We sell automation spares online to small bakeries and chocolate makers. They keep asking for something gentler than a suction cup, for pralines, buns, eggs and fruit. I'd like us to offer our own three-finger soft gripper that works off the vacuum line they already have, at about 10,000 a year. It should pick things from 20 to 50 mm across. The big ones weigh up to 150 g, dry and at full vacuum, and the 20 mm ones no more than 15 g. Arms lift at up to 1 g of acceleration.

It goes on a G1/8 male stud (ISO 228-1, 8 mm of thread, with its own 13 mm sealing ring), and that stud is also the only air connection. Vacuum is 25 to 70 kPa below ambient, and some customers blow off with up to 1 bar. These are small, fast pickers, so keep it under 55 g. Food and wash water run from -10 to 80 °C. Nothing may open toward the food, and whatever touches food must be food-safe and in a colour that shows up in it. That part should come off the mount for washing or replacement, and go back with the fingers where they were. Customers fit the gripper themselves with an ordinary spanner.

It ships in a small carton, so at rest no more than 80 mm across and 85 mm tall. It will get squashed in the post, and I don't want returns for bent fingers. We need to make it for about €12. The maker is a rubber moulder with a small lathe shop. They can't pull a moulding off a deep undercut, and assembly is one person with a hand press.

---

The heaviest case is a 150 g item lifted at 1 g: 0.15 × 20 = 3 N to hold by friction. With dry rubber at a friction of 0.7 and three pads, each pad must press with 3 / (3 × 0.7) = 1.4 N. A 15 g praline needs a tenth of that. The forces are small, so the harder questions are how to turn a weak vacuum into finger motion, how to close an air chamber that this moulder can make, and how to keep it all clean.

**Turning vacuum into a pinch**

A piston with three pinned levers would have force to spare, but it brings pins and springs that can fall into food, crevices to wash and a lot of bench work for €12. Hollow fingers that curl under air need a chamber in every finger, and a split in one opens the air line toward the food. I choose solid fingers under a single closed chamber. Its floor is a thin rubber skin. Vacuum draws the floor up, and the fingers, which stand on it, tilt inward about its rim. Bowl, floor and fingers are then one piece, and its own elasticity opens it again.

The chamber is 38 mm across, so 70 kPa puts 0.07 × 1,134 mm² = 79 N on the floor, and 25 kPa puts 28 N. A floor held at its rim and lifted like a cone passes about a third of that to its middle: 26 N, or 8.8 N a finger. A web ties each finger to the middle of the floor and makes it a bell crank. The short arm is 22 mm, from the root to the axis. The long arm is 41 mm, from the root at 48.5 mm above the tips down to the middle of the pad. That leaves 8.8 × 22 / 41 = 4.7 N at the pad before the rubber takes its share. I estimate 3.6 N on a 50 mm item at full vacuum and 1.2 N at 25 kPa. Longer fingers would reach deeper but press less.

The floor is 1.6 mm thick at its middle, and the bowl's wall is 4 to 5 mm between belt and shoulder. At 4 mm the wall is (4 / 1.6)³, about 16 times, as stiff in bending, so the floor folds while the wall stands.

**Fingers for 20 to 50 mm**

At rest the rib crests stand at least 28 mm from the axis, which leaves 3 mm a side round a 50 mm item. Held at mid-pad, a ball of that size tops out at 32.5 mm, and the webs meet under the dome at 40.4 mm. About 7 degrees of swing closes on the large item, about 25 on the small one, and at 35 the tips all but touch. The pad is an arrowhead for that reason. If it kept its half width of about 10 mm to the tip, neighbours would meet about 6 mm from the axis and leave little squeeze for a soft 20 mm item. Seven ribs at 2.2 mm pitch cross each pad.

The material has to stay springy from -10 to 80 °C, survive washing, touch food and recover from a squashed carton. Polyurethane is tougher against tearing but ages in hot water. I take food silicone of about 70 Shore A, coloured blue.

**Closing the chamber**

The tidiest chamber would have only a small neck, just big enough for the mount. Its core would be 38 mm across and would have to leave through a hole of about 13 mm, a stretch to nearly three times. This moulder can't do that. A wide mouth with a snap lip fails at one end or the other: a deep lip won't strip, and I expect a shallow one in soft rubber to let go well below 1 bar. So the mouth is a plain bore with 0.5 degrees of draft, and a separate silicone cap is bonded into it with food-grade silicone adhesive.

Blow-off at 1 bar pushes the cap up with 0.1 × 1,134 = 113 N. The flat rim and the straight part of the plug give about 620 mm² before I count the adhesive round the plug's lead-in, so the average stress is at most 0.18 MPa. The edge sees more, perhaps 0.7 MPa, where I expect the adhesive to bear about 2. Under vacuum the skirt is pressed on to its seat. Three tapered lugs between the fingers centre and clock the cap, and the adhesive fills the seam flush.

Six stays under the cap tie its hub to its plug. Their toes reach 3.2 mm lower than the end of the mount, so the rising floor lands on them before it can cover the port.

**The mount**

The thread needs metal, because customers will tighten it with a spanner. The piece is about 2.1 cm³: 6 g in aluminium, 18 g in brass. Brass would take the gripper to about 60 g, over the limit, so it is 6061-T6, black anodised, with flats for a 17 mm spanner. Moulding it into the rubber would save a step, but then the rubber could never come off. Instead the shank is 14 mm in a 13 mm bore, which squeezes the hub by 0.5 mm a side and seals. Two ring collars of 16.4 mm hold it. One bar pushes on it with 0.1 × π × 8.2² = 21 N, and I estimate that the rings hold about 50 N wet. Three keyways, one toward each finger, bring the rubber back to its place. Air passes through a 6 mm bore. There are no cables, hoses or bought parts besides the adhesive.

**Making and assembling**

Ten thousand a year pays for steel moulds, and both rubber parts are injection moulded in liquid silicone. Three slides form the fingers' backs, a plug forms the chamber, and a core forms the inside. The ribs are undercut against that core and together grip it too hard to strip, so three lifters free them. The cap must stretch by 18% to strip off its core, from 13 to 15.4 mm at the ring grooves, which the moulder has yet to confirm. The fitting is turned, tapped and milled from bar, which needs no mould.

The fitting goes into the cap first, wet, with the hub on a slotted anvil; I expect about 90 N. After bonding nothing supports the hub, and a straight push would only dish the cap. Then adhesive goes on the rim and mouth, the cap drops in by its lugs, and the joint cures for a day with the port open. Every unit is then proved at 1 bar and cycled at 25 and 70 kPa.

**Against the brief**

- Items of 20 to 50 mm: the open fingers take 50 mm. Closing on 20 mm needs an estimated 18 kPa, to be tested.
- 150 g at 1 g and full vacuum: 1.4 N a pad needed, 3.6 N estimated. To be tested. At 25 kPa it would fall short.
- 15 g at 20 mm: 0.3 N needed. I estimate 0.4 N of hold at 25 kPa, which is thin. To be tested. If it slips, the floor must bend more easily.
- Gentle on food: not shown. At 70 kPa a pad presses a small item with an estimated 1.5 N and a large one with 3.6 N. Trials on pralines and soft fruit must show what vacuum leaves no mark.
- G1/8 stud with 8 mm of thread: met, with 8.5 mm of full thread and a 13 mm flat face for the ring.
- Blow-off at 1 bar: to be tested on the bond and the rings. I expect the floor to balloon at about 2 bar, so it must never see the main air line, and the leaflet must limit blow-off to 1 bar. Blow-off also spreads each tip by an estimated 10 mm.
- Size at rest: met, 72 mm across against 80 and 75.3 mm tall against 85.
- Mass: about 48 g estimated, against 55. To be weighed.
- -10 to 80 °C and food contact: silicone suits both; the bonded joint is to be tested hot and cold. The supplier's food-contact declaration for the blue grade is still needed.
- Closed toward the food: met, as the floor is one unbroken skin and the only port is on top. Colour: met. The blue body is all that touches food, but the cap works above open food and is dragged over metal rings at each wash. A scrap of translucent silicone would be hard to see, so the cap is moulded in the body's blue too.
- Rubber off and back in place: the keys set the position. Refitting a bonded unit by hand, wet and worked on at an angle, is to be tested. If hands can't do it, the rings must shrink.
- Ordinary spanner: the flats take a 17 mm one, but the head is only 6.6 mm high, and a thicker spanner would press into the soft cap. To be tested. If it harms the cap, the head must be taller. Screwing it on by the fingers will slip the keys, so the leaflet must forbid it.
- Squashed in the post: to be tested.
- €12: not costed; the maker must quote for parts, moulds and bench time. The one-piece body, the bar-turned fitting and the absence of pins, springs and screws serve it.

Flex life of the thin floor is the other open question. A split would open the air line toward the food, so the cycles it lasts must be known before release.

design.py (build123d, millimetres) builds the pieces and their assembly, and ends with product, the parts list, where each made piece names the folder of its shop programs. Its other words: bodies: what moves as one, the first standing still; joins: how the copies of a body hold; joints: a tree, each at 0 in the pose drawn; order: each copy with the way it comes from, and how far; show: about six seconds of the product at work; stands: false if it is held, hung or bolted down; mounted: what a wall, door or bench holds; limbs: a latch, tab or flap that bends as part of its piece; carries: the load of its use; yearly: how many are made in a year; spec: the ratings, loads, sizes and flows of such a product; tools: tool points with their payload.

FILE: design.py
"""Three-finger vacuum soft gripper, 50 mm class, with a G1/8 female fitting.

Bowl and fingers are one silicone moulding. A cap of the same blue, bonded into the bowl, shuts it and holds the fitting.
Vacuum draws the floor of the bowl up, the webs follow it, and the fingers swing in about their roots.
On venting, the rubber springs back.
"""
import functools
from math import cos, radians, sin, sqrt, tan

from build123d import *


# Finger section, as (radius, height): back, inner face and ribs curve about the gripper's axis.
FINGERS, FIRST_FINGER = 3, 90
SECTOR = 360 / FINGERS
TIP_IN, TIP_OUT = (31.6, 0), (32.7, 0)
STEP_FOOT, STEP_TOP, STEP_ROUND = (33.8, 5.4), (34.4, 6.1), 0.7
WRIST_OUT, KNEE = (36, 22.7), (30.5, 43.1)
ROOT_OUT, ROOT_IN = (21, 48.9), (14.4, 44.9)
WRIST_IN, WRIST_ROUND = (29.4, 22), 5
PAD_IN = (29.6, 15)

# Grip ribs: a wave across the whole pad, which grows higher from the tip upward; heights before rounding.
RIBS, FIRST_RIB, RIB_PITCH = 7, 0.6, 2.2
RIB_LOW, RIB_HIGH, RIB_ROUND = 0.9, 1.7, 0.55

# Finger outline, as (half width, height) at OUTLINE_R from the axis; the flanks close in toward the axis.
OUTLINE_R, FLANK_DRAFT = 29, 21
TIP, BARB, NECK, FLANK_TOP = (1.6, 0), (10.3, 16.5), (5.4, 19.5), (10.3, 44)
BARB_ROUND, NECK_ROUND = 2, 1.2

# Facets and bevels on the finger's back, by their corners (out, across, height).
KNEE_HALF, WRIST_HALF = 5.4, 3.4
FACET_EDGE = (27.2, 9.5, 44)
BARB_BACK, BARB_SIDE = (33.9, 10.2, 17.3), (32.2, 11.6, 16.3)
NECK_BACK, STEP_BACK = (33.4, 7.5, 20.1), (34.2, 3.8, 6.3)
FACET_ROUND, BEVEL_ROUND, EDGE_ROUND = 0.7, 1, 0.3

# Ledge along each side of the finger's shoulder, and the web from the finger to the middle of the floor.
LEDGE, LEDGE_ARC = 1.7, 69
LEDGE_TOP, LEDGE_FOOT, LEDGE_ROOT = (26.3, 9.7, 44.5), (25.6, 9.4, 42.8), (18.9, 12.6, 47.7)
WEB, WEB_ROUND, WEB_ARCH = 2.3, 1, 11
WEB_KNEE, WEB_END = (9.4, 40.4), (30.4, 21.8)
ROOT_ROUND = 0.6

RIM = (21, 60.6)
SHOULDER, SHOULDER_ROUND = (22.8, 58.8), 4
BELT, BELT_ROUND = (23.9, 51.6), 3
DOME_Z, DOME_EDGE, DOME_ROUND = 41.5, (20.7, 46), 14
MOUTH_R, DRAFT = 19, 0.5  # the wall runs straight down with no lip, so that the mould's plug draws out
MOUTH_LEAD = 0.3  # leaves a flat seat 1.7 wide for the skirt of the cap
FLOOR, FLOOR_EDGE, FLOOR_ROUND = 1.6, 46.7, 2  # the thin floor folds while the wall stands

# Cap.
CAP_TOP, COLLAR_TOP_R, COLLAR_FOOT = 68.7, 13.9, (14.3, 65.6)
SKIRT_LAND, CAP_ROUND = 0.8, 0.3
PLUG_BORE_R = 16.3
PLUG_LENGTH, BOND_LINE = 5, 0.5  # the plug drops into the mouth with room all round for the adhesive
SWELL = 0.2  # a side: plug and lugs grow by this once the fitting is in, and are moulded that much smaller
PLUG_LEAD, PLUG_LEAD_LENGTH = 0.7, 1.5  # guides the plug in, and holds a fillet of adhesive
LUG_R, LUG_LENGTH, LUG_WIDE, LUG_NARROW = 19.6, 2.5, 4.4, 2  # tapered lugs between the fingers centre and clock the plug
LUG_PLAY, LUG_ROUND = 0.1, 0.5  # in the notches of the mouth
LUG_LEAD = 0.7  # at the foot of each lug, so that none lands on the rim while the plug is off centre
SQUEEZE = 0.5  # a side, on the shank of the fitting, where it is 12% of the hub's wall and seals
BORE_LEAD = 0.7  # takes the end of the shank
HUB_R, RELIEF_TOP, RELIEF_EAVE, RELIEF_ROUND = 10.8, 65, 61.3, 0.8  # cored out to an even wall
STAYS, STAY_WIDTH = 6, 2  # they tie hub to plug
STAY_START, STAY_FOOT, STAY_ROUND = 7.5, 57, 1  # at full stroke the floor lands on their toes, short of the port

# Fitting, with z = 0 under its head.
HEAD_D, HEAD_HEIGHT, FLATS = 19, 6.6, 17
FACE_D, CROWN_ANGLE = 13, 20
PORT_D, PORT_PITCH, PORT_DRILL, PORT_SINK = 9.728, 0.907, 8.8, 10  # G1/8 female, ISO 228-1
PORT_DEPTH, DRILL_DEPTH = 10, 11.7  # 8.5 of full thread behind the tap's lead, for a stud of 8
DRILL_POINT, AIR_D = 140, 6
SHANK_D, RING_D, RING_LAND = 14, 16.4, 0.6  # shank with ring collars that hold in the cap
RINGS, FIRST_RING, RING_PITCH = 2, 2.4, 3.8
END_LEAD = 0.5  # the last ring's cone runs on below the hub, to an end as small as the bore
KEY_R, KEY_WIDTH, KEY_LENGTH = 5.3, 4, 4  # a keyway toward each finger in the end of the shank, below the seal
KEY_LEAD = 1.4  # on the keys in the bore of the cap
RING_LEAD = (RING_D - SHANK_D) / 2
HUB_LENGTH = FIRST_RING + (RINGS - 1) * RING_PITCH + RING_LAND + RING_LEAD
SHANK_LENGTH = HUB_LENGTH + END_LEAD
CROWN = (HEAD_D - FACE_D) / 2 * tan(radians(CROWN_ANGLE))

# Each finger bends at its root, as (radius, height), until the three tips all but touch.
HINGE, CLOSE = (22, 48.5), 35
# Each finger takes its share of the floor with it: all below that root, parted at these lines in plan.
FOLD_Y, REAR_HALF, FRONT_HALF = 4, 15, 6
PAYLOAD_KG = 0.15
BLOW_OFF_BAR = 1

SECTOR_START = Plane.XZ.rotated((0, 0, -SECTOR / 2))
FIRST_LUG = FIRST_FINGER + SECTOR / 2
BETWEEN_FINGERS = SECTOR_START.rotated((0, 0, FIRST_FINGER))


def nearest(shapes, *points):
    return [shapes.sort_by_distance(point)[0] for point in points]


def midway(a, b):
    return (Vector(a) + Vector(b)) / 2


def pair(out, across, height):
    """A point on one side of a finger, and its twin on the other."""
    return [(out, across, height), (out, -across, height)]


def on_back(corner, half):
    """Where a corner of the finger's section lies, half to one side of its middle."""
    return (sqrt(corner[0] ** 2 - half**2), half, corner[1])


def both_sides(origin, normal):
    """A plane that faces away from the finger's middle, and its twin."""
    normal = normal if normal.Y > 0 else -normal
    return [Plane(at, z_dir=way) for at, way in zip(pair(*origin), pair(*normal))]


def facets(a, b, c):
    """The flat face through three corners, and its twin."""
    return both_sides(a, (Vector(b) - Vector(a)).cross(Vector(c) - Vector(a)))


def flanks(low, high):
    """The two drafted side faces through a stretch of the finger's outline."""
    along = (Vector(high) - Vector(low)).normalized()
    return both_sides((OUTLINE_R, *low), Vector(-tan(radians(FLANK_DRAFT)), along.Y, -along.X))


def beyond(*planes, corner=0):
    """All that lies beyond the planes; corner rounds the edge where the first two meet."""
    with BuildPart() as wedge:
        Box(120, 120, 120)
        for plane in planes:
            split(bisect_by=plane)
        if corner:
            fillet(wedge.edges().filter_by(Axis((0, 0, 0), planes[0].z_dir.cross(planes[1].z_dir))), corner)
    return wedge.part


def finger_ledge():
    """What the flanks leave standing: a thin plate that widens the finger's shoulder toward the bowl."""
    slope = (Vector(KNEE) - Vector(ROOT_OUT)).normalized()
    knee, root, down = Vector(KNEE), Vector(ROOT_OUT) - slope, Vector(slope.Y, -slope.X) * LEDGE
    with BuildPart() as ledge:
        with BuildSketch(Plane.XZ.rotated((0, 0, -LEDGE_ARC / 2))):
            Polygon(knee - down, root - down, root + down, knee + down, align=None)
        revolve(axis=Axis.Z, revolution_arc=LEDGE_ARC)
        split(bisect_by=Plane(LEDGE_TOP, z_dir=(slope.X, 0, slope.Y)), keep=Keep.BOTTOM)
        for side in facets(LEDGE_TOP, LEDGE_FOOT, LEDGE_ROOT):
            split(bisect_by=side, keep=Keep.BOTTOM)
    return ledge.part


def pad_face(height, proud=0):
    """A point on or proud of the pad's gripping face, as (radius, height)."""
    return (TIP_IN[0] + (PAD_IN[0] - TIP_IN[0]) * height / PAD_IN[1] - proud, height)


def rib_outline():
    """Crest and valley of each rib, from the tip upward."""
    corners = []
    for k in range(RIBS):
        height = FIRST_RIB + k * RIB_PITCH
        corners += [pad_face(height, RIB_LOW + (RIB_HIGH - RIB_LOW) * k / (RIBS - 1)), pad_face(height + RIB_PITCH / 2)]
    return corners


def finger_blade():
    """Shank and ribbed arrowhead pad of a finger that lies toward +x."""
    knee, wrist = on_back(KNEE, KNEE_HALF), on_back(WRIST_OUT, WRIST_HALF)
    shank_facets = facets(knee, wrist, FACET_EDGE)
    barb_bevels = facets(wrist, BARB_BACK, NECK_BACK)
    ledge, ribs = finger_ledge(), rib_outline()
    with BuildPart() as blade:
        with BuildSketch(SECTOR_START) as section:
            Polygon(TIP_IN, TIP_OUT, STEP_FOOT, STEP_TOP, WRIST_OUT, KNEE, ROOT_OUT, ROOT_IN, WRIST_IN, *reversed(ribs), align=None)
            fillet(nearest(section.vertices(), WRIST_IN), WRIST_ROUND)
            fillet(nearest(section.vertices(), *ribs), RIB_ROUND)
            fillet(nearest(section.vertices(), STEP_FOOT, STEP_TOP), STEP_ROUND)
        revolve(axis=Axis.Z, revolution_arc=SECTOR)
        # Outline: point, barbs, neck and shank.
        for side in flanks(TIP, BARB):
            split(bisect_by=side, keep=Keep.BOTTOM)
        for barb, flank in zip(flanks(BARB, NECK), flanks(NECK, FLANK_TOP)):
            add(beyond(barb, flank, corner=NECK_ROUND) - ledge, mode=Mode.SUBTRACT)
        fillet(nearest(blade.edges(), *pair(OUTLINE_R + 0.5, *BARB)), BARB_ROUND)
        # Back: the shank's facets run out on the barbs, and the pad's edges are bevelled.
        for flank, facet, bevel in zip(flanks(NECK, FLANK_TOP), shank_facets, barb_bevels):
            add(beyond(bevel) - beyond(facet.reverse(), flank.reverse(), corner=FACET_ROUND) - ledge, mode=Mode.SUBTRACT)
        for bevel in facets(BARB_BACK, BARB_SIDE, STEP_BACK):
            split(bisect_by=bevel, keep=Keep.BOTTOM)
        fillet(nearest(blade.edges(), *pair(*midway(BARB_BACK, STEP_BACK))), BEVEL_ROUND)
        # Broken edges round the gripping face, along the pad and over the knee.
        inner = pair(WRIST_IN[0] - 1, NECK[0], WRIST_IN[1])
        outer = pair(TIP_OUT[0], (TIP[0] + BARB[0]) / 2 + 1, BARB[1] / 2)
        barbs = pair(*BARB_SIDE) + pair(*midway(BARB_BACK, BARB_SIDE))
        fillet(nearest(blade.edges(), *inner, *outer, *barbs), EDGE_ROUND)
        fillet(nearest(blade.edges(), on_back(KNEE, 0), *pair(*midway(knee, FACET_EDGE)), *pair(*midway(knee, wrist))), EDGE_ROUND)
    return blade.part


def finger_web():
    """The short arm of the bell crank: it ties the shank to the middle of the floor."""
    with BuildPart() as web:
        with BuildSketch(Plane.XZ) as side:
            Polygon((0, WEB_KNEE[1]), WEB_KNEE, WEB_END, (WEB_END[0], WRIST_IN[1] + WEB), ROOT_OUT, (0, ROOT_OUT[1]), align=None)
            fillet(nearest(side.vertices(), WEB_KNEE), WEB_ARCH)
        extrude(amount=WEB / 2, both=True)
        under = web.faces().filter_by(lambda face: face.normal_at().Z < -0.5)
        fillet(under.edges().filter_by(lambda edge: abs(edge.center().Y) > WEB / 4), WEB_ROUND)
    return web.part


def lug(reach, play=0, lead=0):
    """A lug of the plug that lies toward +x; with play, its notch in the mouth."""
    top, foot = RIM[1], RIM[1] - LUG_LENGTH - play
    wide, narrow = LUG_WIDE / 2 + play, LUG_NARROW / 2 + play
    with BuildPart() as wedge:
        with BuildSketch(Plane.YZ.offset(reach + play)) as face:
            Polygon((-narrow, foot), (narrow, foot), (wide, top), (-wide, top), align=None)
            fillet(face.vertices().group_by(Axis.Y)[0], LUG_ROUND)
        extrude(amount=PLUG_BORE_R + 1 - reach)
        if lead:
            split(bisect_by=Plane((reach - lead, 0, foot), z_dir=(-1, 0, 1)))
    return wedge.part


def shank_outline():
    """The fitting's shank, as (radius, height) from the head down: each ring has a square back and a 45 degree lead-in."""
    neck, ring = SHANK_D / 2, RING_D / 2
    corners = [(neck, 0)]
    for back in (-FIRST_RING - k * RING_PITCH for k in range(RINGS)):
        corners += [(neck, back), (ring, back), (ring, back - RING_LAND), (neck, back - RING_LAND - RING_LEAD)]
    return corners


@functools.cache
def make_body():
    """The bowl and its three solid fingers, one moulding."""
    with BuildPart() as finger:
        for feature in (finger_blade, finger_web):
            add(feature())
        # Blend along the web.
        halfway = midway(ROOT_IN, WRIST_IN)
        fillet(nearest(finger.edges(), *pair(halfway.X, WEB / 2, halfway.Y)), ROOT_ROUND)
    floor_edge = (MOUTH_R - (RIM[1] - FLOOR_EDGE) * tan(radians(DRAFT)), FLOOR_EDGE)
    notch = lug(LUG_R, play=LUG_PLAY)
    with BuildPart() as body:
        # Bowl: shoulder, flank, belt and domed underside.
        with BuildSketch(BETWEEN_FINGERS) as bowl:
            with BuildLine():
                Polyline(DOME_EDGE, BELT, SHOULDER, RIM, (0, RIM[1]), (0, DOME_Z))
                TangentArc((0, DOME_Z), DOME_EDGE, tangent=(1, 0))
            make_face()
            for corner, radius in ((SHOULDER, SHOULDER_ROUND), (BELT, BELT_ROUND), (DOME_EDGE, DOME_ROUND)):
                fillet(nearest(bowl.vertices(), corner), radius)
        revolve(axis=Axis.Z)
        with PolarLocations(0, FINGERS, FIRST_FINGER) as places:
            add(finger.part)
        # Blends where the shoulders and ledges leave the dome, then along the flanks and webs.
        out, across, height = LEDGE_ROOT
        shoulders = [(ROOT_OUT[0] + 1, 0, ROOT_OUT[1]), *pair(out - LEDGE, across, height), *pair(out - 1, across - 3, height - LEDGE)]
        webs = pair(ROOT_IN[0] / 2, WEB / 2, DOME_Z + ROOT_ROUND)
        for roots in (shoulders, webs):
            fillet(nearest(body.edges(), *((place * Pos(root)).position for place in places.locations for root in roots)), ROOT_ROUND)
        # Vacuum cavity, shut toward the food.
        with BuildSketch(Plane.XZ) as cavity:
            with BuildLine():
                Polyline((0, DOME_Z + FLOOR), (0, RIM[1]), (MOUTH_R + MOUTH_LEAD, RIM[1]), (MOUTH_R, RIM[1] - MOUTH_LEAD), floor_edge)
                TangentArc((0, DOME_Z + FLOOR), floor_edge, tangent=(1, 0))
            make_face()
            fillet(nearest(cavity.vertices(), floor_edge), FLOOR_ROUND)
        revolve(axis=Axis.Z, mode=Mode.SUBTRACT)
        # Notches for the lugs of the cap.
        with PolarLocations(0, FINGERS, FIRST_LUG):
            add(notch, mode=Mode.SUBTRACT)
    return body.part


@functools.cache
def make_cap():
    """The lid of the cavity, as moulded: its bore is tight on the shank, and its skirt and plug are the faces that are bonded."""
    hub_foot, plug_foot, plug_r = CAP_TOP - HUB_LENGTH, RIM[1] - PLUG_LENGTH, MOUTH_R - BOND_LINE - SWELL
    bore = [(r - SQUEEZE, CAP_TOP + z) for r, z in shank_outline()]
    relief = [(HUB_R, hub_foot), (HUB_R, RELIEF_TOP), (PLUG_BORE_R, RELIEF_EAVE), (PLUG_BORE_R, plug_foot)]
    lap_foot = (plug_r - (PLUG_LENGTH - PLUG_LEAD_LENGTH) * tan(radians(DRAFT)), plug_foot + PLUG_LEAD_LENGTH)
    plug = [(plug_r - PLUG_LEAD, plug_foot), lap_foot, (plug_r, RIM[1])]
    skirt_edge, collar_top = (RIM[0], RIM[1] + SKIRT_LAND), (COLLAR_TOP_R, CAP_TOP)
    plug_lug = lug(LUG_R - SWELL, lead=LUG_LEAD)
    with BuildPart() as cap:
        with BuildSketch(Plane.XZ) as section:
            Polygon(*bore, *relief, *plug, RIM, skirt_edge, COLLAR_FOOT, collar_top, align=None)
            fillet(nearest(section.vertices(), skirt_edge, COLLAR_FOOT, collar_top, *bore[1:-1], plug[0]), CAP_ROUND)
            fillet(nearest(section.vertices(), *relief[1:]), RELIEF_ROUND)
            chamfer(nearest(section.vertices(), bore[0]), BORE_LEAD)
        revolve(axis=Axis.Z)
        with PolarLocations(0, FINGERS, FIRST_LUG):
            add(plug_lug)
        # Keys in the foot of the bore, which sit in the keyways of the shank; their tops lead it in.
        with BuildPart(mode=Mode.PRIVATE) as key:
            with BuildSketch(Plane.XY.offset(hub_foot)):
                with Locations((KEY_R - SQUEEZE, 0)):
                    SlotOverall(KEY_WIDTH + RING_LEAD, KEY_WIDTH, align=(Align.MIN, Align.CENTER))
            extrude(amount=KEY_LENGTH - END_LEAD)
            chamfer(key.edges().group_by(Axis.Z)[-1], KEY_LEAD)
        with PolarLocations(0, FINGERS, FIRST_FINGER):
            add(key.part)
        # Radial stays across the relief; they stand proud of the hub.
        stay_end = PLUG_BORE_R + 1
        toe = (STAY_START + (hub_foot - STAY_FOOT) * tan(radians(DRAFT)), STAY_FOOT)
        with BuildPart(mode=Mode.PRIVATE) as stay:
            with BuildSketch(Plane.XZ) as side:
                Polygon((STAY_START, hub_foot), toe, (stay_end, STAY_FOOT), (stay_end, RELIEF_EAVE + 1),
                        (HUB_R - 1, RELIEF_TOP + 1), (HUB_R - 1, hub_foot), align=None)
                fillet(nearest(side.vertices(), toe), STAY_ROUND)
            extrude(amount=STAY_WIDTH / 2, both=True)
        with PolarLocations(0, STAYS, FIRST_FINGER):
            add(stay.part)
    return cap.part


@functools.cache
def make_fitting():
    """The mount and only port."""
    point = (PORT_DRILL - AIR_D) / 2 / tan(radians(DRILL_POINT / 2))
    with BuildPart() as fitting:
        with BuildSketch(Plane.XZ):
            Polygon((0, -SHANK_LENGTH), (SHANK_D / 2 - END_LEAD, -SHANK_LENGTH), *reversed(shank_outline()[:-1]), (HEAD_D / 2, 0),
                    (HEAD_D / 2, HEAD_HEIGHT - CROWN), (FACE_D / 2, HEAD_HEIGHT), (0, HEAD_HEIGHT), align=None)
        revolve(axis=Axis.Z)
        # Spanner flats.
        Box(FLATS, 2 * HEAD_D, 2 * HEAD_D, mode=Mode.INTERSECT)
        # Keyways.
        with BuildSketch(Plane.XY.offset(-SHANK_LENGTH)):
            with PolarLocations(KEY_R + KEY_WIDTH, FINGERS, FIRST_FINGER):
                SlotOverall(2 * KEY_WIDTH, KEY_WIDTH)
        extrude(amount=KEY_LENGTH, mode=Mode.SUBTRACT)
        # G1/8 port, and the air way on into the cavity.
        with Locations((0, 0, HEAD_HEIGHT)):
            CounterSinkHole(PORT_D / 2, PORT_SINK / 2, depth=PORT_DEPTH, counter_sink_angle=90)
            Hole(PORT_DRILL / 2, depth=DRILL_DEPTH)
            Hole(AIR_D / 2)
        with Locations((0, 0, HEAD_HEIGHT - DRILL_DEPTH)):
            Cone(AIR_D / 2, PORT_DRILL / 2, point, align=(Align.CENTER, Align.CENTER, Align.MAX), mode=Mode.SUBTRACT)
    return fitting.part


if __name__ == "__main__":
    assembly = Compound(children=[
        Location() * make_body(),  # Body-1
        Location() * make_cap(),  # Cap-1
        Location((0, 0, CAP_TOP)) * make_fitting(),  # Fitting-1
    ])


def limb(name, bearing, x, y):
    """The part of the body below the rim of its floor within x and y: it bends inward about that rim, which lies toward bearing."""
    east, north = cos(radians(bearing)), sin(radians(bearing))
    return {"name": name, "of": "Body-1", "box": [[x[0], y[0], -1], [x[1], y[1], HINGE[1]]],
            "at": [HINGE[0] * east, HINGE[0] * north, HINGE[1]], "axis": [-north, east, 0], "range": [0, CLOSE]}


REACH = WRIST_OUT[0] + 1
# The floor is one unbroken skin that bulges up along z, and the fingers curve as they close
LIMBS = [
    limb("rear finger", FIRST_FINGER, (-REAR_HALF, REAR_HALF), (FOLD_Y, REACH)),
    limb("left finger", FIRST_FINGER + SECTOR, (-REACH, -FRONT_HALF), (-REACH, FOLD_Y)),
    limb("right finger", FIRST_FINGER - SECTOR, (FRONT_HALF, REACH), (-REACH, FOLD_Y)),
    limb("cavity floor", FIRST_FINGER + 180, (-FRONT_HALF, FRONT_HALF), (-REACH, FOLD_Y)),
]


def grip(angle, seconds):
    """One vacuum moves the floor and all the fingers."""
    return {"move": {part["name"]: angle for part in LIMBS}, "seconds": seconds}


# Like a suction cup, it is sold with no drive and has no electrics: 25 to 70 kPa of vacuum at the port works it, and blow-off may reach 1 bar.
# The vacuum loads the floor with 28 to 79 N. With rubber of 4.5 MPa the pads reach an item of 50 mm at 8 kPa, one of 20 mm at 18, each other at 30.
# A pad presses with 1.2 to 3.6 N on the large item and 0.2 to 1.5 N on the small; at a friction of 0.7 they hold 2.5 to 7.6 N and 0.4 to 3.2 N.
product = {
    "name": "Three-finger vacuum soft gripper",
    "yearly": 10000,
    "pieces": {
        "Body": {"folder": "body", "material": "silicone", "finish": "#22367a plastic"},
        "Cap": {"folder": "cap", "material": "silicone", "finish": "#22367a plastic"},
        "Fitting": {"folder": "fitting", "material": "aluminium 6061-T6", "finish": "black anodised"},
    },
    "bodies": {"gripper": ["Fitting-1", "Cap-1", "Body-1"]},
    # Rim and plug are bonded with a food-grade silicone adhesive, which cures to the same rubber; it fills the seam, which is wiped flush.
    # Blow-off at 1 bar puts 113 N on its 700 mm2: 0.16 MPa on average and 0.7 at most, where the adhesive bears about 2.
    # The same bar pushes on the fitting with 21 N, and its rings hold about 50.
    # The rubber pulls off the fitting for washing or changing; the keys bring the fingers back to their places.
    # The bore of the cap is drawn as moulded, into the shank; fitted, it stretches
    "joins": [["Fitting-1", "Cap-1", "snap"], ["Cap-1", "Body-1", "glue"]],
    "joints": [],
    "limbs": LIMBS,
    # The fitting is pressed in wet, at about 90 N, with the hub on an anvil. The adhesive is laid on rim and mouth, and the lid drops in with no force.
    "order": [
        {"put": ["Body-1"]},
        {"group": "lid", "steps": [{"put": ["Cap-1"]}, {"put": ["Fitting-1"], "from": [0, 0, 1], "travel": 15}]},
        {"put": ["@lid"], "from": [0, 0, 1], "travel": 15},
    ],
    "show": [grip(7, 0.7), grip(0, 0.6), grip(25, 1.2), grip(25, 0.5), grip(CLOSE, 0.8), grip(CLOSE, 0.7), grip(0, 1.5)],
    "tools": [{"on": "Body-1", "at": [0, 0, PAD_IN[1] / 2], "payload_kg": PAYLOAD_KG}],
    "carries": [{"on": ["Body-1"], "newtons": 10 * PAYLOAD_KG}],
    "stands": False,
    "mounted": ["Fitting-1"],
    "spec": {
        "grams": 48,
        "size": [None, None, CAP_TOP + HEAD_HEIGHT],
        "mates": [["Fitting-1", "G1/8"]],
        "loads": [{"in": "Body-1", "bar": BLOW_OFF_BAR}],
        "flows": [{"of": "air", "bar": -0.7, "in": [0, 0, DOME_Z + 2 * FLOOR], "out": [0, 0, CAP_TOP + HEAD_HEIGHT - 1], "bore": AIR_D - 1}],
    },
}
